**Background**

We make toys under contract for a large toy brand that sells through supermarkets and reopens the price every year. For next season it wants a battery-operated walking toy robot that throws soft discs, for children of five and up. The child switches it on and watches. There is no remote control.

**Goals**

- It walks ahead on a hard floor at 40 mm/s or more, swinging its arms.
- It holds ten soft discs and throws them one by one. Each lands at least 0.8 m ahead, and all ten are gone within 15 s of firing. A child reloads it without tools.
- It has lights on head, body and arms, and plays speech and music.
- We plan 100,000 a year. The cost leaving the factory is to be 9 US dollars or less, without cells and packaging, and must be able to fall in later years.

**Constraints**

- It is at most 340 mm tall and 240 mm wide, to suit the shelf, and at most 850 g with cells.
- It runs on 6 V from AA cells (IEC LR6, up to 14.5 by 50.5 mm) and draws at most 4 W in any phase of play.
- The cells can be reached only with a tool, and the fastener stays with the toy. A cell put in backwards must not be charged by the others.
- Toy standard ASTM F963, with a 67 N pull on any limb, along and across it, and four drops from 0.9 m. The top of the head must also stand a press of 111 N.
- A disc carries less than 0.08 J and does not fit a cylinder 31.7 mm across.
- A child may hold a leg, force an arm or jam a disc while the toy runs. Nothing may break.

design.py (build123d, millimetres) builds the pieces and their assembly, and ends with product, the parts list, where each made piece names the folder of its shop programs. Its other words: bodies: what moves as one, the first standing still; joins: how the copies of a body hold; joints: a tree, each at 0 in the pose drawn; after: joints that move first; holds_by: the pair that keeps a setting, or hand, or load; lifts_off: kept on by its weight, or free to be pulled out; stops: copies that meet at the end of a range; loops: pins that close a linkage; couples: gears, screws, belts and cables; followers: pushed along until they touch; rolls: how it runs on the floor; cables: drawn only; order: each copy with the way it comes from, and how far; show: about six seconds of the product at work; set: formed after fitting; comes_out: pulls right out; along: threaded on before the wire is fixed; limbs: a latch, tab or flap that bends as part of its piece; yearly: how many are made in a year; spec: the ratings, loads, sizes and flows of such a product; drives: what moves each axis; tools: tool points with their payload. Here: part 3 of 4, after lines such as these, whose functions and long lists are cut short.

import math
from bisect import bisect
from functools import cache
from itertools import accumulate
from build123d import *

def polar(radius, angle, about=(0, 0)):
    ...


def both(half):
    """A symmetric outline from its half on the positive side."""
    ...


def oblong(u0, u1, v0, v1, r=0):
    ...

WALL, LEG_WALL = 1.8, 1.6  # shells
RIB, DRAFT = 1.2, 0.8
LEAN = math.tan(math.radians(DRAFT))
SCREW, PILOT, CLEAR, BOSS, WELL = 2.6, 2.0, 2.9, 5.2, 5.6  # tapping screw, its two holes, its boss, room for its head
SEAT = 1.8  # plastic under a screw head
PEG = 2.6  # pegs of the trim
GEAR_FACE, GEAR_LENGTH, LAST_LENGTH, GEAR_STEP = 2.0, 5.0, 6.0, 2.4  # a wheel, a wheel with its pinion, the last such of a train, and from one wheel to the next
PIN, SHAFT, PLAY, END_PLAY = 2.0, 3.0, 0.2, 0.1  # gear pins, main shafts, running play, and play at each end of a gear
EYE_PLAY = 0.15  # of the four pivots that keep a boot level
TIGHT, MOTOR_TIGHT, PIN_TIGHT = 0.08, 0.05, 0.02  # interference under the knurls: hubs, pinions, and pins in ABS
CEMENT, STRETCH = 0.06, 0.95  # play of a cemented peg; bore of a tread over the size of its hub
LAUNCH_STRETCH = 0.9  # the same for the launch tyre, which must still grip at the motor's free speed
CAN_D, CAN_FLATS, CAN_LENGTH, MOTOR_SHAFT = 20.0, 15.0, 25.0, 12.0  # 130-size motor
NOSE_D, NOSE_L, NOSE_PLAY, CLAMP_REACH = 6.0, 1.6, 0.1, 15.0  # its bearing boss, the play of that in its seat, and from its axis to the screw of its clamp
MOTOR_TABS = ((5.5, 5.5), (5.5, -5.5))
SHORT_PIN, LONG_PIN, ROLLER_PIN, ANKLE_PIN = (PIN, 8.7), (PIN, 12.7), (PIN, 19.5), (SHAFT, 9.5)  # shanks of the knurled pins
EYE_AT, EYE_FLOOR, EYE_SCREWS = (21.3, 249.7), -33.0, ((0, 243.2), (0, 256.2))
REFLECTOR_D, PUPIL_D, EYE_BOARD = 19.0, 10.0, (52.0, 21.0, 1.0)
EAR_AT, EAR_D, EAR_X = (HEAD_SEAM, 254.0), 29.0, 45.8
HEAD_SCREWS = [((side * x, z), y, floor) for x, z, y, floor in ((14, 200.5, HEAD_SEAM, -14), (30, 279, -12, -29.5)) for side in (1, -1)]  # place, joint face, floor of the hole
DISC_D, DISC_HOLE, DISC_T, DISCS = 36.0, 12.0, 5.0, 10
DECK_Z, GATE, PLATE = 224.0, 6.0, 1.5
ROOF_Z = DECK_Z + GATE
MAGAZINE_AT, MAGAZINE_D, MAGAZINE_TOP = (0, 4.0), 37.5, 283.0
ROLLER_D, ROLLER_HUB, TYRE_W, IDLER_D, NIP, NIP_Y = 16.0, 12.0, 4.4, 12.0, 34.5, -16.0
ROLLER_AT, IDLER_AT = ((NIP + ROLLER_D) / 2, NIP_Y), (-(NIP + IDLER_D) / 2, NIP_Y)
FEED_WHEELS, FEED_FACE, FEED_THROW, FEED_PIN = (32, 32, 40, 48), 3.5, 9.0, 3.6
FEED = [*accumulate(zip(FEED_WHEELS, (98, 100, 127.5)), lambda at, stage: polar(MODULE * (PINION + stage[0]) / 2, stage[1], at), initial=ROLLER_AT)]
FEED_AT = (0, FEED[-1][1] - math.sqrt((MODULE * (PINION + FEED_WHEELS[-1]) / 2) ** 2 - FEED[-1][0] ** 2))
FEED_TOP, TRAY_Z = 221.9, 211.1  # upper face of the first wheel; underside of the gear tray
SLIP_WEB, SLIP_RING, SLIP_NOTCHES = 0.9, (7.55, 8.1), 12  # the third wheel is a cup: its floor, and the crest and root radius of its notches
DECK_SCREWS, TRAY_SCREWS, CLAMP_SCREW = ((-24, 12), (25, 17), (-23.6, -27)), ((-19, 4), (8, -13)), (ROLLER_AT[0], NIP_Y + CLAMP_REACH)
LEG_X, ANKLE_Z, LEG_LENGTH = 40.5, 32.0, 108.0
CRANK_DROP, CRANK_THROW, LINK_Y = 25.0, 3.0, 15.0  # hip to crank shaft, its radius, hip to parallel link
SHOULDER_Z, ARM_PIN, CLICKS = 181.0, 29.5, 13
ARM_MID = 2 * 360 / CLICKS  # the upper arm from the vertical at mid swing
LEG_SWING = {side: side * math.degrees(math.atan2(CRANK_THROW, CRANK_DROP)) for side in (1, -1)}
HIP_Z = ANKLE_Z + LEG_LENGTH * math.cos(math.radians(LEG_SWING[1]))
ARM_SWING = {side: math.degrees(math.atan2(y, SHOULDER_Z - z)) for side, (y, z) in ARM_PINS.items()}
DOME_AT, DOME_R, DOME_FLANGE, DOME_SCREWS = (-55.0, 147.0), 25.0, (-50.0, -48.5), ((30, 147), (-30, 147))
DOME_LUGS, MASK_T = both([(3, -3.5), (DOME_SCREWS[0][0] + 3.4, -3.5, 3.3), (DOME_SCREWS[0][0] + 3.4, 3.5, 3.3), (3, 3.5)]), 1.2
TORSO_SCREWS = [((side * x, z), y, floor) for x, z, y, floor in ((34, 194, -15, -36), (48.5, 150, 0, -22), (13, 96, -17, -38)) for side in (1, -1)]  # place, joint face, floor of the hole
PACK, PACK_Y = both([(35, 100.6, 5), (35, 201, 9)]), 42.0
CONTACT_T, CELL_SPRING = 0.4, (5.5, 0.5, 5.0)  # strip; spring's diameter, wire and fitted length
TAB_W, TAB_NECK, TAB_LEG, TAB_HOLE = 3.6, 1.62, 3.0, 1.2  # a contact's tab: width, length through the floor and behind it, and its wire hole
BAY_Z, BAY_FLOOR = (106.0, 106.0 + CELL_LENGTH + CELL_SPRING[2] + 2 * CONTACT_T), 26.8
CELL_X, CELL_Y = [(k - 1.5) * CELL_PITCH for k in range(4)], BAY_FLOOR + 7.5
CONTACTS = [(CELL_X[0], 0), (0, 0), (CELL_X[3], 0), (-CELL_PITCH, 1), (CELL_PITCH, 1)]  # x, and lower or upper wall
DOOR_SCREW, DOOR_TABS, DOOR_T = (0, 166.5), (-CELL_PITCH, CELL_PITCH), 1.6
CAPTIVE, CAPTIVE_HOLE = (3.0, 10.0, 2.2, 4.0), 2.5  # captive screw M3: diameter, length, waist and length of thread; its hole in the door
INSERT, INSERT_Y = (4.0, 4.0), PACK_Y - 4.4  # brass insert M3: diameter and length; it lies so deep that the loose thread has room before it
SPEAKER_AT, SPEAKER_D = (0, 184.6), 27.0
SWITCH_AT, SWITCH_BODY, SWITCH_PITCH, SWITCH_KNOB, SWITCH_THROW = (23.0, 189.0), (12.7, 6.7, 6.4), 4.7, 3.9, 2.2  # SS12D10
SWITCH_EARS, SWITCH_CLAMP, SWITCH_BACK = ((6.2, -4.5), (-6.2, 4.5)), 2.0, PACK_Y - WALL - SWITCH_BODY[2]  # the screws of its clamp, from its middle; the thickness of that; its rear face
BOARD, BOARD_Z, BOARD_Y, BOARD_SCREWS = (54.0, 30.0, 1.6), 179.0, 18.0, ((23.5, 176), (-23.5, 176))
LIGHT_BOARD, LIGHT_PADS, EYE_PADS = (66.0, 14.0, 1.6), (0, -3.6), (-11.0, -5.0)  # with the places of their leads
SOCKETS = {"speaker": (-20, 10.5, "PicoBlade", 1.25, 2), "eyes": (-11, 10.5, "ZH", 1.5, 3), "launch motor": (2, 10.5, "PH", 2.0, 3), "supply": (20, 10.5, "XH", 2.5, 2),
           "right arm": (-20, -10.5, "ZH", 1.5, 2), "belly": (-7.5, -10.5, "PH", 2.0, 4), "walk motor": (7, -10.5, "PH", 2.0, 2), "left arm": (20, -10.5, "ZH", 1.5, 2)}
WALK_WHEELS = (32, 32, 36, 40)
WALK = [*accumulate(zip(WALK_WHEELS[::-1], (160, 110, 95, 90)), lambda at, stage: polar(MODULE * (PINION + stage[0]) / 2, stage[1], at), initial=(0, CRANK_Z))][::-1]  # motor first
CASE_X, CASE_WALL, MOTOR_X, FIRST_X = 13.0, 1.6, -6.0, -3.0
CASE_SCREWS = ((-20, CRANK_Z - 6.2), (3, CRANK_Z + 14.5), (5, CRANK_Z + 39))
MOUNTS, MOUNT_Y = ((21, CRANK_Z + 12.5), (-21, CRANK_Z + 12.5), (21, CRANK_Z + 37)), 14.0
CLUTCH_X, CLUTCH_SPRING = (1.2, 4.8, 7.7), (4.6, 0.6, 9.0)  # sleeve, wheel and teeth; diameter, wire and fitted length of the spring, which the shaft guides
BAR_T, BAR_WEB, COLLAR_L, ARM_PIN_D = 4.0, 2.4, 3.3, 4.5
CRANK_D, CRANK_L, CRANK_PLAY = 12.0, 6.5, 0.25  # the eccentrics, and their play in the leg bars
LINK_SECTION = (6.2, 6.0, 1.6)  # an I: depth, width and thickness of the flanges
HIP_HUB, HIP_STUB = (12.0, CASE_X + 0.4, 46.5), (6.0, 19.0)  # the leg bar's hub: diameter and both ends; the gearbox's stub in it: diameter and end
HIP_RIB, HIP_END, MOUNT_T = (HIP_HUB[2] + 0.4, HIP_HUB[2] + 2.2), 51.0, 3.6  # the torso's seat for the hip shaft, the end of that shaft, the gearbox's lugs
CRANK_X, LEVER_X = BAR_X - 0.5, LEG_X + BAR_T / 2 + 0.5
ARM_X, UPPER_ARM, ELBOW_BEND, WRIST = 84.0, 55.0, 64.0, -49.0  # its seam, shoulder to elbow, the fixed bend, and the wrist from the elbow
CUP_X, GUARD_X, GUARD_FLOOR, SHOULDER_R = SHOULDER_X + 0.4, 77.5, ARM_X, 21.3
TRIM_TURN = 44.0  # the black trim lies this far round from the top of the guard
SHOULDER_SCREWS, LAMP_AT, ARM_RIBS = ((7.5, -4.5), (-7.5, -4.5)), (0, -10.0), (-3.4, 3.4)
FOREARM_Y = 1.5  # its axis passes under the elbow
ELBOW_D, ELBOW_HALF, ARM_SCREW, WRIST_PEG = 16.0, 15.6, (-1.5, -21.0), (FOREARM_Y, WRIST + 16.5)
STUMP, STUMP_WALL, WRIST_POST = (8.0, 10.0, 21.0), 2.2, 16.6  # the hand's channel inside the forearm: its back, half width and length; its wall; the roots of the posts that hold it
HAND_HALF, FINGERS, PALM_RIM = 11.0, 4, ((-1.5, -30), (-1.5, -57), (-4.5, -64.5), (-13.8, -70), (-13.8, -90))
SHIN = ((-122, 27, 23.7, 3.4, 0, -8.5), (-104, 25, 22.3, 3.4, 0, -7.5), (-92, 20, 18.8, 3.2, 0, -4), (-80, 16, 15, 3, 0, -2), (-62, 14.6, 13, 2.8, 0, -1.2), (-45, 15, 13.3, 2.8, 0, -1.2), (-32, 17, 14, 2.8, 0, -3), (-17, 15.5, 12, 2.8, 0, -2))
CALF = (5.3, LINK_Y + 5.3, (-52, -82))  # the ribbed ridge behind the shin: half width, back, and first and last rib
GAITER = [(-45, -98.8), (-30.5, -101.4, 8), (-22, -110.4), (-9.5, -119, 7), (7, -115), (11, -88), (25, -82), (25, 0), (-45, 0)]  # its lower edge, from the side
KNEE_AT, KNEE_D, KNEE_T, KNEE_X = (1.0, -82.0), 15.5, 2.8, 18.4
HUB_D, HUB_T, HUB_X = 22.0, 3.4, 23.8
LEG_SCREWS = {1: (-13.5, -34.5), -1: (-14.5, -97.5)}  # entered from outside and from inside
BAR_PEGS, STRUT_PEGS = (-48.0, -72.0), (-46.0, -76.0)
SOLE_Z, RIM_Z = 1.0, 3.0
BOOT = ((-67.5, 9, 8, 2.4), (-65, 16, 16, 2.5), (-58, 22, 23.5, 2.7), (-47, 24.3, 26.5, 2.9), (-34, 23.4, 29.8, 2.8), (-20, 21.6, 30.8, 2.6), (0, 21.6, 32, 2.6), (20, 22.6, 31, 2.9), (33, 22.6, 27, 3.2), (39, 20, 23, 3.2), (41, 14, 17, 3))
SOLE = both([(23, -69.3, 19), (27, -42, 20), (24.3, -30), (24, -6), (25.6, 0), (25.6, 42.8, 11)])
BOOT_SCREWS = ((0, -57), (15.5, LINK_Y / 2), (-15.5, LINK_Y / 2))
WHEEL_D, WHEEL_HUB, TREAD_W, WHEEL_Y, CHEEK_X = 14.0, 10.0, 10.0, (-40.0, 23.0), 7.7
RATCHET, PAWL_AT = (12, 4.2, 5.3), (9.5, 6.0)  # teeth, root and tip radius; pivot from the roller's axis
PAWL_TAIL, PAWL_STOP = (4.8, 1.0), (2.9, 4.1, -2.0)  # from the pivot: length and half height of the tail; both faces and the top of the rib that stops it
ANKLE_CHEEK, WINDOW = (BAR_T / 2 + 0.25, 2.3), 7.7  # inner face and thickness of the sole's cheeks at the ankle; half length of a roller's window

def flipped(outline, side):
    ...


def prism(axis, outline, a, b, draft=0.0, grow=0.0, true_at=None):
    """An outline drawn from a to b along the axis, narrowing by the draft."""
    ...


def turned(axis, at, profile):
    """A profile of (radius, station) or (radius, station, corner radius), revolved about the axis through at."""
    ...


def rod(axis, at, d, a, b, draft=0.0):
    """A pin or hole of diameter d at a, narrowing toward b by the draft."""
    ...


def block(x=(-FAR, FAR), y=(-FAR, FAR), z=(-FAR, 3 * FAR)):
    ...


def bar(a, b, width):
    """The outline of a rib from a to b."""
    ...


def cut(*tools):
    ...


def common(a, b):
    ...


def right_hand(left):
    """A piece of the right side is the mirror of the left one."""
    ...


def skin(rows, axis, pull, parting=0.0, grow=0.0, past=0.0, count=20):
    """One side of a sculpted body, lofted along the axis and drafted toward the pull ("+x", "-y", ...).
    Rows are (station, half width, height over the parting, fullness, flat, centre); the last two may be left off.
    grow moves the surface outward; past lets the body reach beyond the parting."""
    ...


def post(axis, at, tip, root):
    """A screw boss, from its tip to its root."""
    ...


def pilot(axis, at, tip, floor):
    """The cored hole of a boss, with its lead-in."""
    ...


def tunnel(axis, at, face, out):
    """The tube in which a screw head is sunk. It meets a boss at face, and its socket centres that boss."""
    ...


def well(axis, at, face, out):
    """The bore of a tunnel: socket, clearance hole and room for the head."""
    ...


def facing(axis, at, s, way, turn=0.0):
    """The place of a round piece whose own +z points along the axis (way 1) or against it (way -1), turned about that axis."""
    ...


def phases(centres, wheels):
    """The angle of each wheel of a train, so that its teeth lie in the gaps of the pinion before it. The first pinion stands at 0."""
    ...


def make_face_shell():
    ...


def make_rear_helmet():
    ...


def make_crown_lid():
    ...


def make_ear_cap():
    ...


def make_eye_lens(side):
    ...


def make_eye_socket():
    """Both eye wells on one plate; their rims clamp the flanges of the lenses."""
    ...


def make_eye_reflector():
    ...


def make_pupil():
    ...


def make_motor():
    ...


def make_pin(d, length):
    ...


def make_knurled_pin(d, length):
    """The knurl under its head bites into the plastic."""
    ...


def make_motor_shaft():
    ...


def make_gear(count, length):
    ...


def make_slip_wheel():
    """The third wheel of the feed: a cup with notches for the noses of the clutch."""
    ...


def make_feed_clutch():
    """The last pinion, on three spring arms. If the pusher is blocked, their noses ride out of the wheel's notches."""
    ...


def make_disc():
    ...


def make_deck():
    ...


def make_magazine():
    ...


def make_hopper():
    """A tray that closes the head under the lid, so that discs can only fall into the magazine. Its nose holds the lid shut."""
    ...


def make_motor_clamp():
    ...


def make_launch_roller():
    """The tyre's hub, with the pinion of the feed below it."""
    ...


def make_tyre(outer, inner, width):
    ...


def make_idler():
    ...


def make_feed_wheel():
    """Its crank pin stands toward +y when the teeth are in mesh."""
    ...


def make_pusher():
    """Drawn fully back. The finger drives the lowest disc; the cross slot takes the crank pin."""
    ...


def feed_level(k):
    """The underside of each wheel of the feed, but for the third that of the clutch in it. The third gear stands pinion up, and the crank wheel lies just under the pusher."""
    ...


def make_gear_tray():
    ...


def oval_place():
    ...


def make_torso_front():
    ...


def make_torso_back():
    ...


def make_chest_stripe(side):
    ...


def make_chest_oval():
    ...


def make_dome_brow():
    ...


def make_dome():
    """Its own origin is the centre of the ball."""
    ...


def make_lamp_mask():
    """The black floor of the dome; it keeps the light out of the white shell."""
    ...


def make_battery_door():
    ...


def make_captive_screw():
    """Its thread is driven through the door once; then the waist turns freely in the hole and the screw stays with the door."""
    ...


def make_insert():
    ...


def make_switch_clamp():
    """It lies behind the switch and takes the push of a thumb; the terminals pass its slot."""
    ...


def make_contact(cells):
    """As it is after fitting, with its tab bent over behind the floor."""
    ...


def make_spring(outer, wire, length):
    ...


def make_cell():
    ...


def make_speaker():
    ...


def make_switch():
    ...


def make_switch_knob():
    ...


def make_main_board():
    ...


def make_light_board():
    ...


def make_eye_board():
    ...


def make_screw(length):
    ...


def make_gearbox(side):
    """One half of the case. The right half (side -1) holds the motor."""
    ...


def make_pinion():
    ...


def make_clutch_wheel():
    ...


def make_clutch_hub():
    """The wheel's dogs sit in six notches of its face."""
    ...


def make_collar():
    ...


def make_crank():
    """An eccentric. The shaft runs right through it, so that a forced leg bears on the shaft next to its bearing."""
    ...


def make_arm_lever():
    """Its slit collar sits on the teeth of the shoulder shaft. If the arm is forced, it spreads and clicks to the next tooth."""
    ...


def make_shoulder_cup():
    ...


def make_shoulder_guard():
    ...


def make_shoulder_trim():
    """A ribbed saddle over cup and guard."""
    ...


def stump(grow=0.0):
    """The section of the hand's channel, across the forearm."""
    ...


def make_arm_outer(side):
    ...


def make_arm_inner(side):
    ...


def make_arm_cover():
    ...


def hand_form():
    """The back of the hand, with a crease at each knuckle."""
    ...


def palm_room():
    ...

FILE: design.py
def palm_side(shift=0.0):
    """All that lies inward of the hand's rim."""
    return prism("y", [(x + shift, z) for x, z in PALM_RIM] + [(-50, PALM_RIM[-1][1]), (-50, PALM_RIM[0][1])], -30, 30)


def stump_room(grow=0.0):
    back, half = STUMP[0] - STUMP_WALL + grow, STUMP[1] - STUMP_WALL + grow
    room = prism("z", [(-3, -half - 0.1), (back, 0.1 - half, 2), (back, half - 0.1, 2), (-3, half + 0.1)], WRIST - 2, WRIST + STUMP[2] + 1).moved(Location((0, FOREARM_Y, 0)))
    return common(room, prism("x", oblong(-20, 20, WRIST - grow, WRIST + 30), -3, 10, 1))


@cache
def make_hand(side):
    edge = FOREARM_Y - HAND_HALF
    with BuildPart() as hand:
        if side < 0:
            add(right_hand(make_hand(1)))
        else:
            add(hand_form())
            # the thumb lies along the forefinger
            add(prism("x", [(edge + 2, -50.5), (edge - 2.6, -52.5, 2), (edge - 4, -56.2), (edge - 3.4, -57), (edge - 4, -57.8), (edge - 3.8, -60.7), (edge - 3.2, -61.5), (edge - 3.7, -62.3), (edge - 3.2, -66, 2), (edge + 2, -68)], -8, 2.5, 4, true_at=-2))
            cut(palm_room(), palm_side())
            # the channel that the forearm holds
            add(prism("z", stump(), WRIST - 1.6, WRIST + STUMP[2]).moved(Location((0, FOREARM_Y, 0))))
            cut(stump_room(), rod("x", WRIST_PEG, 3.05, 0, STUMP[0] + 1))
    return hand.part


def make_led():
    with BuildPart() as led:
        add(turned("z", (0, 0), [(0, 0), (1.9, 0), (1.9, 1), (1.5, 1), (1.5, 5.16, 1.35), (0, 5.16)]))
        Box(3, 0.5, 4, align=(Align.CENTER, Align.CENTER, Align.MAX))
    return led.part


# ================================================================ Legs and boots
def shin(way, grow=0.0, past=0.0):
    return skin(SHIN, "z", "+x" if way > 0 else "-x", 0.0, grow, past)


def knee_room(way, grow=0.0):
    """The hollow behind the seat of a knee disc."""
    return rod("x", KNEE_AT, KNEE_D - 1 + 2 * grow, way * 5, way * (KNEE_X - 2.6 + grow), 4)


def calf(way, grow=0.0, past=0.0):
    """One half of the ridge in which the leg link runs."""
    half, back = CALF[0] + grow, CALF[1] + grow
    return prism("z", flipped([(-past, 6), (half, 6), (half, back - 0.12, 2.6 + grow), (-past, back + 0.02 * past)], way), -100, -18)


def leg_outline(way):
    """A half from the side; the inner one stops under the crank."""
    top = [(25, -37), (-7, -37), (-8.5, -29), (-45, -29)] if way < 0 else [(25, -21), (-45, -21)]
    return prism("x", [*GAITER[:-2], *top], -way * 3, way * 35, 1, true_at=0)


@cache
def leg_half(way):
    """The outer (way 1) or inner (way -1) half of the left leg."""
    entry, other = LEG_SCREWS[way], LEG_SCREWS[-way]
    along = lambda outline, draft=1: prism("x", outline, 0, way * 30, draft, true_at=way * 12)
    low = [oblong(-30, 7.5, z - 1.3, z + 1.3) for z in (-62, -66, -70)] + [[(-40, -76.5), (-12.5, -76.5, 4), (-10.5, -83), (-22.5, -103.5), (-40, -103.5)], oblong(8.5, 20, -76, -73.5), oblong(-23.3, -18.3, -109, -104, 2.4)]
    low += [oblong(5, 20, z - 1, z + 1) for z in (-52, -55, -58)]
    calf_ribs = [along(oblong(LINK_Y, 25, z - 0.8, z + 0.8)) for z in range(CALF[2][0], CALF[2][1], -3)]
    straps = [prism("y", oblong(-20, 20, z - 1.6, z + 1.6), y, -40) for y, z in ((-17, -89), (-24, -99))]
    tongue = prism("y", both([(7, -75.8), (8, -91), (12, -106)]), -10, -40)
    high = [[(-11.6, -88.5), (-17.4, -86), (-19.8, -92.5), (-13, -92)], [(-19, -98.5), (-24, -95.8), (-27, -102), (-20.5, -102)]]
    if way > 0:
        low += [[(5, -36), (-8, -36), (-11.5, -40), (-10, -50, 8), (-2, -58.5, 4), (5, -54)]]
        low += [[(y, -33.5), (y - 1.4, -33.5), (y - 4.4, -26), (y - 3, -26)] for y in (-2, 1, 4)]
        high += [oblong(-6.3, 2.3, -44.3, -37.7), oblong(entry[0] - 4, entry[0] + 4, entry[1] - 4, entry[1] + 4, 3.9)]
    pegs = [rod("x", (0, z), 5, way * (BAR_WEB / 2 + 0.05), way * 30, -1) for z in BAR_PEGS]
    # the upper screw's tube runs into the front wall
    tube = prism("x", oblong(-32, entry[0] + 4.1, entry[1] - 4.1, entry[1] + 4.1, 3.7), 0, 30, -DRAFT) if way > 0 else tunnel("x", entry, 0, -30)
    with BuildPart() as half:
        add(shin(way))
        add(common(shin(way, 0.7), Part([along(o) for o in low])))
        add(common(shin(way, 1.15), tongue.fuse(*straps)))
        add(common(shin(way, 1.8), Part([*(along(o, 2) for o in high), rod("y", (0, -97.3), 7.5, -24, -40)])))
        if way > 0:
            add(common(shin(way, 2.4), along(oblong(-4.6, 0.6, -41.8, -40.2))))
        add([calf(way), *common(calf(way, 0.6), Part(calf_ribs)).solids()])
        add([rod("x", KNEE_AT, KNEE_D + 3.6, way * 5, way * KNEE_X, 4), rod("x", (0, -LEG_LENGTH), HUB_D - 7, way * 15, way * HUB_X, 2)])
        cut(shin(way, -LEG_WALL, 1).fuse(knee_room(way), calf(way, -LEG_WALL, 1)).cut(tube, post("x", other, 0, way * 30), *pegs))
        add(leg_outline(way), mode=Mode.INTERSECT)
        add(common(tunnel("x", entry, 0, way * 30), block(x=(0, -way * 5))))
        if way < 0:
            add([rod("x", (0, z), 2.9, -BAR_WEB / 2 - 0.1, BAR_T / 2 + 3, 0.8) for z in BAR_PEGS])
        else:
            cut(*(rod("x", (0, z), 3.05, 1, 11, 0.8) for z in BAR_PEGS))
        cut(well("x", entry, 0, way * 30), pilot("x", other, 0, way * 8), *(rod("y", (0, z), PEG + 0.1, -10, -30) for z in STRUT_PEGS))
        cut(*(rod("x", at, 4 + CEMENT, way * 10, way * 30) for at in (KNEE_AT, (0, -LEG_LENGTH))))
    return half.part


def make_leg_outer(side):
    with BuildPart() as leg:
        add(leg_half(1) if side > 0 else right_hand(leg_half(1)))
    return leg.part


def make_leg_inner(side):
    with BuildPart() as leg:
        add(leg_half(-1) if side > 0 else right_hand(leg_half(-1)))
    return leg.part


def leg_front(grow):
    return shin(1, grow).fuse(shin(-1, grow))


def make_shin_strut():
    """A ribbed ram over its cylinder, on the front seam of the leg."""
    ribs = [(r, z - dz) for z in range(-41, -58, -3) for r, dz in ((3.5, 0), (4.1, 1.5))]
    with BuildPart() as strut:
        add(turned("z", (0, -19.5), [(0, -30.5), (3, -31.5), (4.4, -36, 4), *ribs, (3.2, -59), (3.2, -62), (0, -62)]).cut(block(y=(-19.5, 0))))
        add(prism("y", both([(3.4, -62), (3.4, -33)]), -19.5, -12, 1))
        add(common(prism("y", both([(4.8, -91, 2), (5.8, -80), (5.8, -60.5, 2)]), -12, -30, 7, true_at=-20), prism("x", [(0, -55), (-23.5, -55), (-24.3, -70, 40), (-26.5, -95), (0, -95)], -10, 10)))
        cut(leg_front(0.8), common(leg_front(1.25), block(z=(-100, -75.7))), prism("y", oblong(-3.2, 3.2, -84, -63, 1), -10, -22.3, 3, true_at=-22), prism("y", oblong(-1.6, 1.6, -63.5, -38, 1), -10, -21.3, 1, true_at=-21))
        add([rod("y", (0, z), PEG, y, y + 8.2, DRAFT) for z, y in zip(STRUT_PEGS, (-21.8, -22.8))])
    return strut.part


def make_cap(d, height):
    """A knee disc or ankle hub: a stepped, slotted cap on a hollow peg."""
    r = d / 2
    with BuildPart() as cap:
        with BuildSketch(Plane.XZ):
            Polygon((1, -3), (1.8, -3), (2, -2.7), (2, 0), (r, 0), (r - 0.1, height - 1.6), (r - 0.7, height - 1), (r * 0.7, height - 0.9), (r * 0.66, height), (0, height), (0, height - 1.8), (0.95, height - 1.8), align=None)
        revolve(axis=Axis.Z)
        with BuildSketch(Plane.XY.offset(height)):
            SlotOverall(r, 1.1)
        extrude(amount=-0.5, mode=Mode.SUBTRACT)
    return cap.part


def make_leg_bar():
    """An H section with a long hub, which runs on the gearbox's stub and on the hip shaft and so takes side loads."""
    slot, (hub, inner, outer) = (CRANK_D + CRANK_PLAY) / 2, (HIP_HUB[0], *(x - LEG_X for x in HIP_HUB[1:]))
    flange, wide, ends = 2.6, slot + 3.7, (-CRANK_DROP - CRANK_THROW - 0.3, -CRANK_DROP + CRANK_THROW + 0.3)
    edge = [(5.6, -101), (8.3, -36), (wide, ends[0]), (wide, -17), (hub / 2 - 0.6, -1)]
    trough = both([*((y - flange, z) for y, z in [(5.6, -102), *edge[1:4]]), (4, -4)])
    taper = prism("y", both([(outer, 0), (outer, -48), (3.2, -101)]), -12, 12)
    with BuildPart() as leg:
        add(prism("x", both([(5.2, -LEG_LENGTH - 4.5, 4.5), *edge, (3.2, ARM_PIN + 3.2, 3.1)]), -BAR_T / 2, BAR_T / 2))
        for way in (1, -1):
            add(common(prism("x", both(edge), way * BAR_T / 2, way * outer, DRAFT), taper).cut(prism("x", trough, way * BAR_T / 2, way * (outer + 1), -DRAFT)))
            cut(prism("x", both([(3.15, -96), (5.55, -38)]), way * BAR_WEB / 2, way * BAR_T / 2))
        add([rod("x", (0, 0), hub, 0, end, DRAFT) for end in (inner, outer)])
        cut(rod("x", (0, 0), HIP_STUB[0] + 0.45, inner, -1, DRAFT))
        add(rod("x", (0, ARM_PIN), ARM_PIN_D, BAR_T / 2, BAR_T / 2 + 3.4))
        cut(prism("x", oblong(-slot, slot, ends[0] - slot, ends[1] + slot, slot - 0.05), -BAR_T / 2, BAR_T / 2))
        cut(*(rod("x", (0, z), SHAFT + EYE_PLAY, -2, outer) for z in (0, -LEG_LENGTH)), *(rod("x", (0, z), 3, -2, 2) for z in BAR_PEGS))
    return leg.part


def make_leg_link():
    depth, width, flange = LINK_SECTION
    with BuildPart() as link:
        with BuildSketch():
            with Locations((0, -LEG_LENGTH / 2)):
                Rectangle(depth, LEG_LENGTH)
            with Locations((0, 0), (0, -LEG_LENGTH)):
                Circle(3.8)
        extrude(amount=BAR_T / 2, both=True)
        for way in (1, -1):
            add(prism("z", oblong(-depth / 2, depth / 2, 8 - LEG_LENGTH, -6), way * BAR_T / 2, way * width / 2))
            cut(prism("z", oblong(flange - depth / 2, depth / 2 - flange, 10 - LEG_LENGTH, -8, 1), way * width / 2, way * BAR_WEB / 2, 1))
        add(rod("z", (0, 0), 7, BAR_T / 2, HIP_HUB[2] - LEG_X, 1))
        with Locations((0, 0), (0, -LEG_LENGTH)):
            Hole((SHAFT + EYE_PLAY) / 2)
    return link.part


def boot(grow=0.0, past=0.0):
    return skin(BOOT, "y", "+z", RIM_Z, grow, past, 24)


def boot_opening():
    """Two notches in each side let the ankle pins be pressed with the boot closed."""
    notches = [corner for y in (0, LINK_Y) for corner in ((11, y - 2.9), (15.5, y - 2.7, 1), (15.5, y + 2.7, 1), (11, y + 2.9))]
    return prism("z", both([(11, -20, 3), *notches, (5.5, LINK_Y + 6)]), 22, 60, -1)


def heel_tab():
    """A curved wall behind the ankle, rounded at the top, on a low collar."""
    wall = prism("z", both([(6.5, 28.2, 9), (17.5, 22.6), (17, 19.8), (6, 25.3, 8)]), 22, 57, DRAFT)
    return common(wall, prism("y", both([(19, 20), (16.5, 39, 1), (13.3, 40), (13, 56, 11)]), 10, 35))


def instep():
    """The collar that closes the gap under the front of the shin."""
    return prism("z", both([(7, -26, 12), (13.8, -23), (13, -21), (6.7, -23.9, 10)]), 26, 40, DRAFT)


def make_boot():
    top = lambda outline: prism("z", outline, RIM_Z, 50, 1, true_at=25)
    toe_cap, counter = both([(30, -75), (30, -43), (15, -58.5)]), both([(17, 18.5), (19.8, -8), (30, -8), (30, 50)])
    vamp = both([(9, -55, 2), (12.5, -49.5), (11.5, -41), (21.5, -30.5), (30, -30.5), (30, -24.5), (19, -24.5), (13, -33.8)])
    seam = bar((13, -57), (17, -70), 1.2)
    with BuildPart() as upper:
        add(boot())
        add(common(boot(0.7), Part([top(toe_cap), top(counter)])))
        add(common(boot(1.4), Part([top(vamp), *(top(flipped(outline, side)) for outline in (oblong(20.5, 30, 4, 23), seam) for side in (1, -1))])))
        add(common(boot(2.1), Part([top(oblong(-half, half, y, y + 3, 1)) for half, y in ((5, -53.5), (8, -48))] + [top(flipped(oblong(15.5, 19.5, -31, -27), side)) for side in (1, -1)])))
        add([heel_tab(), instep()])
        cut(boot(-LEG_WALL, 1).cut(*(post("z", at, RIM_Z + 3, 45) for at in BOOT_SCREWS)), boot_opening())
        cut(*(pilot("z", at, RIM_Z + 3, 24) for at in BOOT_SCREWS))
    return upper.part


def sole_pins():
    """Cross holes in the sole: (y, z), diameter, and the x at which the cheek begins."""
    return [*(((y + dy, WHEEL_D / 2 + dz), PIN, CHEEK_X) for y in WHEEL_Y for dy, dz in ((0, 0), PAWL_AT)), *(((y, ANKLE_Z), SHAFT, ANKLE_CHEEK[0]) for y in (0, LINK_Y))]


def under_cheeks(half):
    """The room over the rear roller, which the ankle's cheeks overhang."""
    y = WHEEL_Y[1] - WINDOW
    return prism("x", [(y, RIM_Z), (y + 0.25, 17), (y + 7, 28), (y + 7.4, RIM_Z)], -half, half)

def make_sole():
    (x, thick), (near, far, stop) = ANKLE_CHEEK, PAWL_STOP
    with BuildPart() as sole:
        add(prism("z", SOLE, RIM_Z, SOLE_Z, 12))
        for side in (1, -1):
            add([prism("z", flipped(oblong(CHEEK_X, CHEEK_X + 1.7, y - 5, y + PAWL_AT[0] + far + 0.4), side), 16, RIM_Z, -0.8) for y in WHEEL_Y])
            add(prism("z", flipped(oblong(x + 0.1, x + thick, -4.5, LINK_Y + 4.5), side), ANKLE_Z + 4.5, RIM_Z, -0.8, true_at=ANKLE_Z).cut(under_cheeks(8)))
            add(common(prism("z", flipped(oblong(x + 0.5, 11, LINK_Y / 2 - 0.6, LINK_Y / 2 + 0.6), side), 28, RIM_Z, -0.8), prism("y", both([(11, 0), (x + 1, 28)]), -10, 20)))
        # a rib under the tail of each pawl keeps it from flopping over
        add([prism("z", oblong(-CHEEK_X - 0.5, CHEEK_X + 0.5, y + PAWL_AT[0] + near, y + PAWL_AT[0] + far), WHEEL_D / 2 + PAWL_AT[1] + stop, RIM_Z, -0.8) for y in WHEEL_Y])
        add([rod("z", at, WELL + 2.6, RIM_Z, RIM_Z + 3, 1) for at in BOOT_SCREWS])
        cut(*(block((-CHEEK_X + 0.25, CHEEK_X - 0.25), (y - WINDOW, y + WINDOW), (0, RIM_Z)) for y in WHEEL_Y))
        cut(*(turned("z", at, [(0, 0), (WELL / 2 + 0.05, 0), (WELL / 2, RIM_Z + 1.2), (CLEAR / 2, RIM_Z + 1.2), (CLEAR / 2, 7), (0, 7)]) for at in BOOT_SCREWS))
        cut(*(rod("x", at, d - PIN_TIGHT, -12, 12) for at, d, _ in sole_pins()))
    return sole.part


def make_sole_roller():
    count, root, tip = RATCHET
    r, length = WHEEL_HUB / 2, 2 * CHEEK_X - 0.9
    with BuildPart() as roller:
        with BuildSketch(Plane.XY.offset(-length / 2)):
            Polygon(*(polar(radius, 90 + 360 * k / count + lead) for k in range(count) for radius, lead in ((root, 0), (tip, -2), (tip, 2))), align=None)
        extrude(amount=3)
        add(turned("z", (0, 0), [(0, 3 - length / 2), (r + 0.7, 3 - length / 2), (r + 0.7, 4 - length / 2), (r, 4 - length / 2), (r - (length - 4.3) * LEAN, length / 2 - 0.3), (r - 0.4, length / 2), (r - 1.2, length / 2), (r - 1.35, 4 - length / 2), (2.35, 4 - length / 2), (2.2, length / 2), (0, length / 2)]))
        cut(*(rod("z", (0, 0), PIN + 0.15, 0, end, -DRAFT) for end in (-length / 2, length / 2)))
    return roller.part


def make_pawl():
    length, (y, z) = 2 * CHEEK_X - 0.9, PAWL_AT
    with BuildPart() as pawl:
        add(prism("z", [(0, 1.8), (0.3 - y, 6.4 - z, 0.5), (0.3 - y, RATCHET[1] + 0.1 - z), (1.2 - y, RATCHET[1] + 0.35 - z), (3 - y, 5.3 - z), (0, -1.8)], -length / 2, 2.2 - length / 2))
        add(prism("z", oblong(0, PAWL_TAIL[0], -PAWL_TAIL[1], PAWL_TAIL[1]), -length / 2, 1.8 - length / 2))
        add(rod("z", (0, 0), 4.8, -length / 2, length / 2, DRAFT))
        cut(rod("z", (0, 0), PIN + 0.15, -length / 2, length / 2, -0.6))
    return pawl.part


# ================================================================ Places of the limbs
SIDES = {1: "left", -1: "right"}
HIP = {s: Location((s * LEG_X, 0, HIP_Z), (LEG_SWING[s], 0, 0)) for s in SIDES}
FOOT_Y = {s: LEG_LENGTH * math.sin(math.radians(LEG_SWING[s])) for s in SIDES}
FOOT = {s: Location((s * LEG_X, FOOT_Y[s], 0)) for s in SIDES}
SHOULDER = {s: Location((0, 0, SHOULDER_Z), (ARM_SWING[s] - ARM_MID, 0, 0)) for s in SIDES}
ELBOW = {s: SHOULDER[s] * Location((s * ARM_X, 0, -UPPER_ARM), (-ELBOW_BEND, 0, 0)) for s in SIDES}
ABOUT = {1: Location(), -1: Rot(0, 0, 180)}  # a piece that both sides share is turned round for the right
WHEELS = [(s, y) for s in SIDES for y in WHEEL_Y]
WALK_ANGLES, FEED_ANGLES = phases(WALK, WALK_WHEELS), phases([*FEED, FEED_AT], FEED_WHEELS)
CRANK_SHAFT, HIP_SHAFT, LINK_SHAFT = 2 * (CRANK_X + CRANK_L), 2 * HIP_END, 2 * HIP_HUB[2]
EYE_BOARD_Y, LIGHT_BOARD_Y = EYE_FLOOR + 2.6 + EYE_BOARD[2], DOME_FLANGE[1] + MASK_T + LIGHT_BOARD[2]

if __name__ == "__main__":
    screw_8, screw_10, gear_32, collar, disc, cell = make_screw(8), make_screw(10), make_gear(32, GEAR_LENGTH), make_collar(), make_disc(), make_cell()
    motor, motor_shaft, ear_cap, reflector, pupil = make_motor(), make_motor_shaft(), make_ear_cap(), make_eye_reflector(), make_pupil()
    short_pin, long_pin, roller_pin, ankle_pin = (make_knurled_pin(*shank) for shank in (SHORT_PIN, LONG_PIN, ROLLER_PIN, ANKLE_PIN))
    gear_pin, motor_clamp = make_pin(PIN, 20), make_motor_clamp()
    end_contact, bridge, cell_spring, crank, lever = make_contact(1), make_contact(2), make_spring(*CELL_SPRING), make_crank(), make_arm_lever()
    cup, guard, trim, cover, led = make_shoulder_cup(), make_shoulder_guard(), make_shoulder_trim(), make_arm_cover(), make_led()
    leg_bar, leg_link, strut, knee_disc, ankle_hub = make_leg_bar(), make_leg_link(), make_shin_strut(), make_cap(KNEE_D, KNEE_T), make_cap(HUB_D, HUB_T)
    boot_upper, sole, roller, tread, pawl = make_boot(), make_sole(), make_sole_roller(), make_tyre(WHEEL_D, WHEEL_HUB * STRETCH, TREAD_W), make_pawl()
    walk_motor, launch_motor = facing("x", WALK[0], MOTOR_X, 1, 90), facing("z", ROLLER_AT, ROOF_Z + PLATE, -1)
    switch = facing("y", SWITCH_AT, PACK_Y - WALL, 1, 90)
    eyes = [facing("y", (s * EYE_AT[0], EYE_AT[1]), EYE_FLOOR, -1) for s in SIDES]
    low, high = BAY_Z[0] + CONTACT_T, BAY_Z[1] - CONTACT_T
    assembly = Compound(children=[
        make_torso_back(),  # Torso back-1
        make_torso_front(),  # Torso front-1
        make_chest_stripe(1),  # Left chest stripe-1
        make_chest_stripe(-1),  # Right chest stripe-1
        oval_place() * make_chest_oval(),  # Chest oval-1
        make_dome_brow(),  # Dome brow-1
        Pos(0, *DOME_AT) * make_dome(),  # Dome-1
        facing("y", (0, DOME_AT[1]), DOME_FLANGE[1], 1) * make_lamp_mask(),  # Lamp mask-1
        facing("y", (0, DOME_AT[1]), LIGHT_BOARD_Y, -1) * make_light_board(),  # Light board-1
        *[facing("y", at, LIGHT_BOARD_Y, 1) * screw_10 for at in DOME_SCREWS],  # Dome screw
        *[facing("y", at, y + SEAT, 1) * screw_10 for at, y, _ in TORSO_SCREWS],  # Torso screw
        facing("y", (0, BOARD_Z), BOARD_Y, -1) * make_main_board(),  # Main board-1
        *[facing("y", at, BOARD_Y - BOARD[2], -1) * screw_8 for at in BOARD_SCREWS],  # Board screw
        facing("y", SPEAKER_AT, PACK_Y - WALL, -1) * make_speaker(),  # Speaker-1
        switch * make_switch(),  # Switch-1
        switch * Pos(SWITCH_THROW / 2, 0, 0) * make_switch_knob(),  # Switch knob-1
        facing("y", SWITCH_AT, SWITCH_BACK, -1) * make_switch_clamp(),  # Switch clamp-1
        *[facing("y", (SWITCH_AT[0] + u, SWITCH_AT[1] + v), SWITCH_BACK - SWITCH_CLAMP, -1) * screw_8 for u, v in SWITCH_EARS],  # Switch screw
        *[Location((x, BAY_FLOOR, BAY_Z[upper]), (0, 180 * upper, 0)) * end_contact for x, upper in CONTACTS if x in CELL_X],  # End contact
        *[Location((x, BAY_FLOOR, BAY_Z[upper]), (0, 180 * upper, 0)) * bridge for x, upper in CONTACTS if x not in CELL_X],  # Bridge contact
        *[Pos(x, CELL_Y, low if k % 2 else high - CELL_SPRING[2]) * cell_spring for k, x in enumerate(CELL_X)],  # Cell spring
        *[facing("z", (x, CELL_Y), *((low + CELL_SPRING[2], 1) if k % 2 else (high - CELL_SPRING[2], -1))) * cell for k, x in enumerate(CELL_X)],  # Cell
        make_battery_door(),  # Battery door-1
        facing("y", DOOR_SCREW, PACK_Y + DOOR_T, 1) * make_captive_screw(),  # Door screw-1
        facing("y", DOOR_SCREW, INSERT_Y, 1) * make_insert(),  # Door insert-1
        make_gearbox(-1),  # Gearbox right-1
        make_gearbox(1),  # Gearbox left-1
        *[facing("x", at, -SEAT, -1) * screw_8 for at in CASE_SCREWS],  # Gearbox screw
        *[facing("y", at, MOUNT_Y - MOUNT_T, -1) * screw_10 for at in MOUNTS],  # Mounting screw
        walk_motor * motor,  # Walk motor-1
        walk_motor * motor_shaft,  # Walk motor shaft-1
        facing("x", WALK[0], FIRST_X - 1, 1) * make_pinion(),  # Pinion-1
        *[facing("x", at, -10, 1) * gear_pin for at in WALK[1:4]],  # Gear pin
        *[facing("x", WALK[k], FIRST_X + (k - 1) * GEAR_STEP, 1, WALK_ANGLES[k]) * gear_32 for k in (1, 2)],  # Gear 32
        facing("x", WALK[3], FIRST_X + 2 * GEAR_STEP, 1, WALK_ANGLES[3]) * make_gear(36, LAST_LENGTH),  # Gear 36-1
        facing("x", WALK[4], -CRANK_SHAFT / 2, 1) * make_pin(SHAFT, CRANK_SHAFT),  # Crank shaft-1
        facing("x", WALK[4], CLUTCH_X[1], 1, WALK_ANGLES[4]) * make_clutch_wheel(),  # Clutch wheel-1
        facing("x", WALK[4], CLUTCH_X[2], 1, WALK_ANGLES[4]) * make_clutch_hub(),  # Clutch hub-1
        facing("x", WALK[4], CLUTCH_X[0], -1) * make_spring(*CLUTCH_SPRING),  # Clutch spring-1
        facing("x", WALK[4], CLUTCH_X[0] - CLUTCH_SPRING[2], -1) * collar,  # Collar-1
        *[facing("x", WALK[4], s * CRANK_X, s, 90 - 90 * s) * crank for s in SIDES],  # Crank
        facing("x", (0, HIP_Z), -HIP_SHAFT / 2, 1) * make_pin(SHAFT, HIP_SHAFT),  # Hip shaft-1
        facing("x", (LINK_Y, HIP_Z), -LINK_SHAFT / 2, 1) * make_pin(SHAFT, LINK_SHAFT),  # Link shaft-1
        *[HIP[s] * ABOUT[s] * leg_bar for s in SIDES],  # Leg bar
        *[facing("x", (LINK_Y, HIP_Z), s * LEG_X, s, LEG_SWING[s] + 90 - 90 * s) * leg_link for s in SIDES],  # Leg link
        HIP[1] * make_leg_outer(1),  # Left leg outer-1
        HIP[1] * make_leg_inner(1),  # Left leg inner-1
        HIP[-1] * make_leg_outer(-1),  # Right leg outer-1
        HIP[-1] * make_leg_inner(-1),  # Right leg inner-1
        *[HIP[s] * facing("x", at, s * way * SEAT, s * way) * screw_8 for s in SIDES for way, at in LEG_SCREWS.items()],  # Leg screw
        *[HIP[s] * strut for s in SIDES],  # Shin strut
        *[HIP[s] * facing("x", KNEE_AT, s * way * KNEE_X, s * way) * knee_disc for s in SIDES for way in (1, -1)],  # Knee disc
        *[HIP[s] * facing("x", (0, -LEG_LENGTH), s * way * HUB_X, s * way) * ankle_hub for s in SIDES for way in (1, -1)],  # Ankle hub
        *[FOOT[s] * boot_upper for s in SIDES],  # Boot
        *[FOOT[s] * sole for s in SIDES],  # Sole
        *[FOOT[s] * facing("z", at, RIM_Z + 3 - SEAT, -1) * screw_8 for s in SIDES for at in BOOT_SCREWS],  # Sole screw
        *[FOOT[s] * facing("x", (y, ANKLE_Z), sum(ANKLE_CHEEK) + 0.05, 1) * ankle_pin for s in SIDES for y in (0, LINK_Y)],  # Ankle pin
        *[FOOT[s] * facing("x", (y, WHEEL_D / 2), 0, 1) * roller for s, y in WHEELS],  # Sole roller
        *[FOOT[s] * facing("x", (y, WHEEL_D / 2), 4.45 - CHEEK_X, 1) * tread for s, y in WHEELS],  # Tread
        *[FOOT[s] * facing("x", (y + PAWL_AT[0], WHEEL_D / 2 + PAWL_AT[1]), 0, 1) * pawl for s, y in WHEELS],  # Pawl
        *[FOOT[s] * facing("x", (y + dy, WHEEL_D / 2 + dz), CHEEK_X + 1.85, 1) * roller_pin for s, y in WHEELS for dy, dz in ((0, 0), PAWL_AT)],  # Roller pin
        *[facing("x", (0, SHOULDER_Z), s * LEVER_X, s, ARM_SWING[s] + 90 - 90 * s) * lever for s in SIDES],  # Arm lever
        *[SHOULDER[s] * ABOUT[s] * cup for s in SIDES],  # Shoulder cup
        *[SHOULDER[s] * ABOUT[s] * guard for s in SIDES],  # Shoulder guard
        *[SHOULDER[s] * Rot(TRIM_TURN, 0, 0) * ABOUT[s] * trim for s in SIDES],  # Shoulder trim
        *[SHOULDER[s] * facing("x", at, s * (GUARD_FLOOR + WALL), s) * screw_10 for s in SIDES for at in SHOULDER_SCREWS],  # Shoulder screw
        *[SHOULDER[s] * facing("x", LAMP_AT, s * (ARM_X - 1), s) * led for s in SIDES],  # Arm LED
        *[SHOULDER[s] * ABOUT[s] * cover for s in SIDES],  # Arm cover
        SHOULDER[1] * make_arm_outer(1),  # Left arm outer-1
        SHOULDER[1] * make_arm_inner(1),  # Left arm inner-1
        SHOULDER[-1] * make_arm_outer(-1),  # Right arm outer-1
        SHOULDER[-1] * make_arm_inner(-1),  # Right arm inner-1
        *[ELBOW[s] * facing("x", ARM_SCREW, -s * SEAT, -s) * screw_8 for s in SIDES],  # Arm screw
        ELBOW[1] * make_hand(1),  # Left hand-1
        ELBOW[-1] * make_hand(-1),  # Right hand-1
        make_face_shell(),  # Face shell-1
        make_rear_helmet(),  # Rear helmet-1
        *[facing("y", at, y + SEAT, 1) * screw_10 for at, y, _ in HEAD_SCREWS],  # Head screw
        make_crown_lid(),  # Crown lid-1
        *[facing("x", EAR_AT, s * EAR_X, s) * ear_cap for s in SIDES],  # Ear cap
        make_eye_lens(1),  # Left eye lens-1
        make_eye_lens(-1),  # Right eye lens-1
        make_eye_socket(),  # Eye socket-1
        *[place * reflector for place in eyes],  # Eye reflector
        *[place * pupil for place in eyes],  # Pupil
        facing("y", (0, EYE_AT[1]), EYE_BOARD_Y, -1) * make_eye_board(),  # Eye board-1
        *[facing("y", at, EYE_BOARD_Y, 1) * screw_10 for at in EYE_SCREWS],  # Eye screw
        make_deck(),  # Deck-1
        make_magazine(),  # Magazine-1
        make_hopper(),  # Hopper-1
        make_gear_tray(),  # Gear tray-1
        *[Pos(*at, ROOF_Z + PLATE) * screw_8 for at in DECK_SCREWS],  # Deck screw
        *[facing("z", at, TRAY_Z, -1) * screw_8 for at in TRAY_SCREWS],  # Tray screw
        launch_motor * motor,  # Launch motor-1
        launch_motor * motor_shaft,  # Launch motor shaft-1
        Pos(*ROLLER_AT, ROOF_Z + PLATE + CAN_LENGTH) * motor_clamp,  # Motor clamp-1
        facing("x", WALK[0], MOTOR_X - CAN_LENGTH, -1, 90) * motor_clamp,  # Motor clamp-2
        Pos(*CLAMP_SCREW, ROOF_Z + PLATE + CAN_LENGTH + SEAT) * screw_8,  # Clamp screw-1
        facing("x", (WALK[0][0] + CLAMP_REACH, WALK[0][1]), MOTOR_X - CAN_LENGTH - SEAT, -1) * screw_8,  # Clamp screw-2
        Pos(*ROLLER_AT, DECK_Z + 0.3) * make_launch_roller(),  # Launch roller-1
        Pos(*ROLLER_AT, DECK_Z + 1.1) * make_tyre(ROLLER_D, ROLLER_HUB * LAUNCH_STRETCH, TYRE_W),  # Launch tyre-1
        Pos(*IDLER_AT, DECK_Z + 0.1) * make_idler(),  # Idler-1
        facing("z", IDLER_AT, DECK_Z - PLATE - 2, -1) * long_pin,  # Long pin-1
        *[facing("z", at, TRAY_Z, -1) * long_pin for at in FEED[1:]],  # Long pin
        facing("z", FEED_AT, TRAY_Z, -1) * short_pin,  # Short pin-1
        *[facing("z", FEED[k], feed_level(k - 1) + GEAR_FACE, -1, FEED_ANGLES[k]) * gear_32 for k in (1, 2)],  # Gear 32
        facing("z", FEED[3], feed_level(2) - SLIP_WEB, 1, FEED_ANGLES[3]) * make_slip_wheel(),  # Gear 40-1
        facing("z", FEED[3], feed_level(2), 1, FEED_ANGLES[3]) * make_feed_clutch(),  # Feed clutch-1
        Pos(*FEED_AT, feed_level(3)) * make_feed_wheel(),  # Feed wheel-1
        make_pusher(),  # Pusher-1
        *[Pos(*MAGAZINE_AT, DECK_Z + k * DISC_T) * disc for k in range(DISCS)],  # Disc
    ])


# ================================================================ The product
WHITE, BLACK, NATURAL = "#e9e9e6 plastic", "#0c0d12 plastic", "#efe9d8 plastic"
X, Y, Z = [1, 0, 0], [0, 1, 0], [0, 0, 1]
MOULDED = {
    ("ABS", WHITE): ("Torso back", "Torso front", "Battery door", "Face shell", "Rear helmet", "Shoulder cup", "Shoulder guard",
                     *(f"{side} {name}" for side in ("Left", "Right") for name in ("arm outer", "arm inner", "hand", "leg outer", "leg inner"))),
    ("ABS", BLACK): ("Left chest stripe", "Right chest stripe", "Chest oval", "Dome brow", "Lamp mask", "Crown lid", "Ear cap", "Eye socket", "Deck", "Magazine", "Hopper", "Gear tray", "Motor clamp",
                     "Switch clamp", "Shoulder trim", "Shin strut", "Knee disc", "Ankle hub", "Boot", "Sole"),
    ("ABS", "#8d9696 plastic"): ("Eye reflector",),
    ("ABS", NATURAL): ("Gearbox right", "Gearbox left"),
    ("PC", "clear"): ("Dome", "Left eye lens", "Right eye lens", "Arm cover"),
    ("PC", "#b01820 plastic"): ("Pupil",),
    ("acetal (POM)", NATURAL): ("Pinion", "Gear 32", "Gear 36", "Gear 40", "Clutch wheel", "Clutch hub", "Collar", "Crank", "Arm lever", "Leg bar", "Leg link",
                                "Sole roller", "Pawl", "Launch roller", "Idler", "Feed clutch", "Feed wheel", "Pusher"),
    ("TPE", "black rubber"): ("Tread", "Launch tyre"),
}
OTHERS = {
    ("foam", "#f2c81e plastic"): ("Disc",),
    ("steel C45", "steel"): ("Crank shaft", "Hip shaft", "Link shaft"),
    ("cold-heading steel C10C", "nickel"): ("Short pin", "Long pin", "Roller pin", "Ankle pin"),
    ("spring steel", "nickel"): ("Cell spring",),
    ("spring steel", "steel"): ("Clutch spring",),
    ("FR4", "green"): ("Main board", "Light board", "Eye board"),
}
STANDARD = {
    "TAPPING 2.6x8": ("Board screw", "Switch screw", "Gearbox screw", "Leg screw", "Sole screw", "Arm screw", "Deck screw", "Tray screw", "Clamp screw"),
    "TAPPING 2.6x10": ("Mounting screw", "Dome screw", "Torso screw", "Shoulder screw", "Head screw", "Eye screw"),
    "ISO2338 2x20": ("Gear pin",), "CELL AA": ("Cell",), "LED 3": ("Arm LED",), "INSERT M3x4": ("Door insert",),
}
MOTORS = {job: f"brushed DC motor, 130 size, knurled shaft, {rating}" for job, rating in (("Walk", "6 V 0.3 A, 9000 rpm"), ("Launch", "6 V 0.35 A, 15000 rpm"))}
SWITCH = "slide switch SS12D10, 2 A, with detent"


def copies(name, *numbers):
    """Copies of a piece by their numbers."""
    return [f"{name}-{n}" for n in numbers]


def every(name, count):
    return copies(name, *range(1, count + 1))


def of_side(name, side, each=1):
    """The copies of a piece that belong to the left (1) or right (-1) limb."""
    return copies(name, *(k + 1 + (side < 0) * each for k in range(each)))


def own(name, side):
    """A mirrored piece of one side."""
    return f"{SIDES[side].title()} {name}-1"


def put(pieces, way=None, travel=40):
    step = {"put": [pieces] if isinstance(pieces, str) else list(pieces)}
    return {**step, "from": list(way), "travel": travel} if way else step


def group(name, *steps):
    return {"group": name, "steps": list(steps)}


def hinge(name, on, moves, at, axis, **more):
    return {"name": name, "type": "hinge", "on": on, "moves": moves, "at": list(at), "axis": axis, **more}


def upright(angle):
    """The direction of +z after a turn about x."""
    return [0, *polar(1, 90 + angle)]


def swing(angle, reach):
    """The range of a joint that swings by reach to either side, and is drawn at angle."""
    return [math.floor(10 * (-reach - angle)) / 10, math.ceil(10 * (reach - angle)) / 10]


def leg_steps(s):
    one = lambda name: of_side(name, s)[0]
    out, inward, down, along = (s, 0, 0), (-s, 0, 0), (0, 0, -1), upright(LEG_SWING[s])
    rollers = list(zip(of_side("Sole roller", s, 2), of_side("Tread", s, 2), ("front", "rear")))
    screws, knees, hubs = (of_side(name, s, 2) for name in ("Leg screw", "Knee disc", "Ankle hub"))
    return [
        *(group(f"{SIDES[s]} {end} roller", put(hub), put(tread, X, 15)) for hub, tread, end in rollers),
        group(f"{SIDES[s]} leg",
              put(one("Sole")), *(put(f"@{SIDES[s]} {end} roller", down, 25) for *_, end in rollers), put(of_side("Pawl", s, 2), Z, 15), put(of_side("Roller pin", s, 4), X),
              put(one("Boot"), Z, 45), put(of_side("Sole screw", s, 3), down, 15), put([one("Leg bar"), one("Leg link")], along, 40),
              put(of_side("Ankle pin", s, 2), X, 30),
              put(own("leg inner", s), inward), put(own("leg outer", s), out), put(screws[0], out), put(screws[1], inward),
              put(one("Shin strut"), upright(LEG_SWING[s] + 90), 25), put([knees[0], hubs[0]], out, 15), put([knees[1], hubs[1]], inward, 15)),
        put(f"@{SIDES[s]} leg", out, 45)]


def arm_steps(s):
    one = lambda name: of_side(name, s)[0]
    out, inward = (s, 0, 0), (-s, 0, 0)
    return [
        group(f"{SIDES[s]} arm",
              put(own("arm inner", s)), put(own("hand", s), out), put(own("arm outer", s), out), put(one("Arm screw"), inward), put(one("Arm LED"), out, 15),
              put(one("Shoulder cup"), inward), put(one("Shoulder guard"), out), put(of_side("Shoulder screw", s, 2), out), put(one("Arm cover"), out, 30),
              put(one("Shoulder trim"), upright(ARM_SWING[s] - ARM_MID + TRIM_TURN), 20), put(one("Arm lever"), inward, 15)),
        put(f"@{SIDES[s]} arm", out, 15)]


def lead(colour, *points, arm=None, on_arm=0):
    """A hook-up wire through points; the first on_arm of them move with that arm."""
    points = [Vector(p) for p in points]
    ways = [((b - p).normalized() if b else Vector()) + ((p - a).normalized() if a else Vector()) for a, p, b in zip([None, *points], points, [*points[1:], None])]
    return {"d": 1.0, "finish": f"{colour} plastic",
            "through": [[arm if k < on_arm else "torso", [round(v, 2) for v in p], [round(v, 3) for v in w.normalized()]] for k, (p, w) in enumerate(zip(points, ways))]}


def plug(socket, pole):
    """The last points of a wire that enters a socket of the main board; pole runs from -1 at its first pin to 1 at its last."""
    x, v, _, pitch, poles = SOCKETS[socket]
    return [(x + pole * pitch * (poles - 1) / 2, y, BOARD_Z + v) for y in (7.5, BOARD_Y - BOARD[2])]


def ribbon(socket, ends, way, apart, colours=("red", "black"), **more):
    """Wires from their terminals along one way, side by side, to a socket."""
    poles = [2 * k / (len(ends) - 1) - 1 for k in range(len(ends))]
    return [lead(colour, *end, *(Vector(p) + Vector(apart) * pole for p in way), *plug(socket, pole), **more) for colour, end, pole in zip(colours, ends, poles)]


def through_neck(s):
    return [(s * 35.2, 7, 240), (s * 34.7, 7.5, 226), (s * 31, 9, 214.6), (s * 27.5, 9, 210.6), (s * 22, 9, 209.5), (s * 9, 9, 208.5), (s * 2, 7.5, 202), (s * 2, 6, 196.5), (s * 3.5, 3.5, 192)]


def arm_leads(s):
    on_arm = lambda x, y, z: (SHOULDER[s] * Location((s * x, y, z))).position
    ends = [[on_arm(ARM_X - 5, y * 1.2, LAMP_AT[1]), on_arm(74, y, -8.5), on_arm(66, y * 0.7, -1), on_arm(56, y * 0.7, 0)] for y in (-s, s)]
    return ribbon(f"{SIDES[s]} arm", ends, [(s * 42, 0, SHOULDER_Z), (s * 33, 0, 178), (s * 24, 1.5, 170.5)], (0, 0.7 * s, 0), arm=f"{SIDES[s]} arm", on_arm=4)


def motor_ends(place):
    return [[(place * Location((*at, -CAN_LENGTH - z))).position for z in (2.5, 4.5)] for at in MOTOR_TABS]


TERMINAL, SWITCH_Y = (BAY_FLOOR - TAB_NECK - CONTACT_T, BAY_Z[0] + TAB_HOLE - TAB_LEG), SWITCH_BACK - 5
ROLLERS = {f"{SIDES[s]} {end}": (s, y, k + 1) for k, ((s, y), end) in enumerate(zip(WHEELS, ("front", "rear") * 2))}
WALK_TRAIN = (("walk", "Clutch wheel-1"), ("walk gear 3", "Gear 36-1"), ("walk gear 2", "Gear 32-2"), ("walk gear 1", "Gear 32-1"), ("walk rotor", "Pinion-1"))
FEED_TRAIN = (("feed", "Feed wheel-1"), ("feed gear 3", "Gear 40-1"), ("feed gear 2", "Gear 32-4"), ("feed gear 1", "Gear 32-3"), ("launch rotor", "Launch roller-1"))
PINIONS = {"Gear 40-1": "Feed clutch-1"}  # the other wheels are of one piece with their pinions
LEG_REACH, ARM_REACH = 6.9, 15.85  # what the cranks give, to either side
FEED_PINS = [*copies("Long pin", 2, 3, 4), "Short pin-1"]
STRIDE, SHOT, LID_OPEN = 4 * FOOT_Y[1], 180, 100  # the way made in one turn of the cranks, the start of a disc's flight, the open lid

product = {
    "name": "Walking disc-shooter toy robot",
    "yearly": 100000,
    "pieces": {
        **{name: {"folder": name.lower().replace(" ", "_"), "material": material, "finish": finish} for (material, finish), names in (MOULDED | OTHERS).items() for name in names},
        **{f"{kind} contact": {"folder": f"{kind.lower()}_contact", "material": "steel DC01", "finish": "nickel", "set": True} for kind in ("End", "Bridge")},
        **{name: {"bought": size} for size, names in STANDARD.items() for name in names},
        **{f"{job} motor": {"bought": name, "material": "steel", "finish": "zinc steel", "grams": 16} for job, name in MOTORS.items()},
        **{f"{job} motor shaft": {"bought": name, "material": "steel", "finish": "steel", "grams": 0.8} for job, name in MOTORS.items()},
        "Switch": {"bought": SWITCH, "material": "steel", "finish": "zinc steel", "grams": 0.5},
        "Switch knob": {"bought": SWITCH, "material": "POM", "finish": BLACK, "grams": 0.1},
        "Door screw": {"bought": "captive pan-head screw M3x10, cross recess, waisted shank", "material": "steel", "finish": "nickel", "grams": 0.7,
                       "threads": [{"male": True, "d": CAPTIVE[0], "pitch": 0.5, "from": [0, 0, CAPTIVE[3] - CAPTIVE[1]], "to": [0, 0, -CAPTIVE[1]]}]},
        "Speaker": {"bought": "speaker 27 mm, 32 ohm 0.5 W", "material": "steel", "finish": BLACK, "grams": 5},
    },
    "bodies": {
        "torso": ["Torso back-1"],
        # the clutch wheel turns with the crank shaft, but slips on it above 0.15 N m
        "walk": ["Crank shaft-1", "Clutch wheel-1", "Clutch hub-1", "Clutch spring-1", "Collar-1", *every("Crank", 2)],
        **{name: [gear] for name, gear in (*WALK_TRAIN[1:4], *FEED_TRAIN[:4])},
        # the clutch turns with its wheel, but clicks round in it when the feed is held with 0.15 N m
        "feed gear 3": ["Gear 40-1", "Feed clutch-1"],
        "walk rotor": ["Walk motor shaft-1", "Pinion-1"],
        "launch rotor": ["Launch motor shaft-1", "Launch roller-1", "Launch tyre-1"],
        **{f"{side} leg": [*of_side("Leg bar", s), own("leg outer", s), own("leg inner", s), *of_side("Shin strut", s),
                           *(c for name in ("Leg screw", "Knee disc", "Ankle hub") for c in of_side(name, s, 2))] for s, side in SIDES.items()},
        **{f"{side} link": of_side("Leg link", s) for s, side in SIDES.items()},
        **{f"{side} boot": [*of_side("Sole", s), *of_side("Boot", s), *of_side("Sole screw", s, 3),
                            *of_side("Ankle pin", s, 2), *of_side("Roller pin", s, 4)] for s, side in SIDES.items()},
        **{f"{side} arm": [*(c for name in ("Shoulder cup", "Shoulder guard", "Shoulder trim", "Arm lever", "Arm LED", "Arm cover", "Arm screw") for c in of_side(name, s)),
                           *of_side("Shoulder screw", s, 2), *(own(name, s) for name in ("arm outer", "arm inner", "hand"))] for s, side in SIDES.items()},
        **{f"{name} roller": [f"Sole roller-{n}", f"Tread-{n}"] for name, (_, _, n) in ROLLERS.items()},
        **{f"{name} pawl": [f"Pawl-{n}"] for name, (_, _, n) in ROLLERS.items()},
        "disc": ["Disc-1"], "stack": every("Disc", DISCS)[1:], "idler": ["Idler-1"], "pusher": ["Pusher-1"], "lid": ["Crown lid-1"], "switch": ["Switch knob-1"],
    },
    "joins": [
        *([trim, "Torso front-1", "glue"] for trim in ("Left chest stripe-1", "Right chest stripe-1", "Chest oval-1", "Dome brow-1")),
        ["Speaker-1", "Torso back-1", "glue"], ["Door insert-1", "Torso back-1", "press"],
        *([shaft, half, "press"] for shaft in ("Hip shaft-1", "Link shaft-1") for half in ("Gearbox right-1", "Gearbox left-1")),
        *([contact, "Torso back-1", "stake"] for contact in (*every("End contact", 2), *every("Bridge contact", 3))),
        *([spring, contact, "solder"] for spring, contact in zip(every("Cell spring", 4), ("Bridge contact-2", "Bridge contact-1", "Bridge contact-3", "End contact-2"))),
        ["Pinion-1", "Walk motor shaft-1", "press"], ["Launch roller-1", "Launch motor shaft-1", "press"], ["Launch tyre-1", "Launch roller-1", "press"],
        *([piece, "Crank shaft-1", "press"] for piece in ("Clutch hub-1", "Collar-1", *every("Crank", 2))),
        *([cap, own(half, s), "glue"] for s in SIDES for name in ("Knee disc", "Ankle hub") for cap, half in zip(of_side(name, s, 2), ("leg outer", "leg inner"))),
        *([*of_side("Shin strut", s), own("leg outer", s), "glue"] for s in SIDES),
        *([pin, *of_side("Sole", s), "press"] for s in SIDES for pin in (*of_side("Ankle pin", s, 2), *of_side("Roller pin", s, 4))),
        *([f"Tread-{n}", f"Sole roller-{n}", "press"] for *_, n in ROLLERS.values()),
        # the lever grips the shaft's teeth; at about 0.2 N m it clicks round, and the arm can be set as far as its stop
        *([*of_side("Arm lever", s), *of_side("Shoulder cup", s), "press"] for s in SIDES),
        *([*of_side("Shoulder trim", s), *of_side("Shoulder guard", s), "glue"] for s in SIDES),
        *([*of_side("Arm cover", s), own("arm outer", s), "glue"] for s in SIDES),
        *([ring, "Eye socket-1", "glue"] for ring in every("Eye reflector", 2)), ["Hopper-1", "Magazine-1", "glue"],
        *([pupil, ring, "glue"] for pupil, ring in zip(every("Pupil", 2), every("Eye reflector", 2))),
        ["Long pin-1", "Deck-1", "press"], *([pin, "Gear tray-1", "press"] for pin in FEED_PINS),
        *([upper, lower, "rests"] for upper, lower in zip(every("Disc", DISCS)[2:], every("Disc", DISCS)[1:])),
    ],
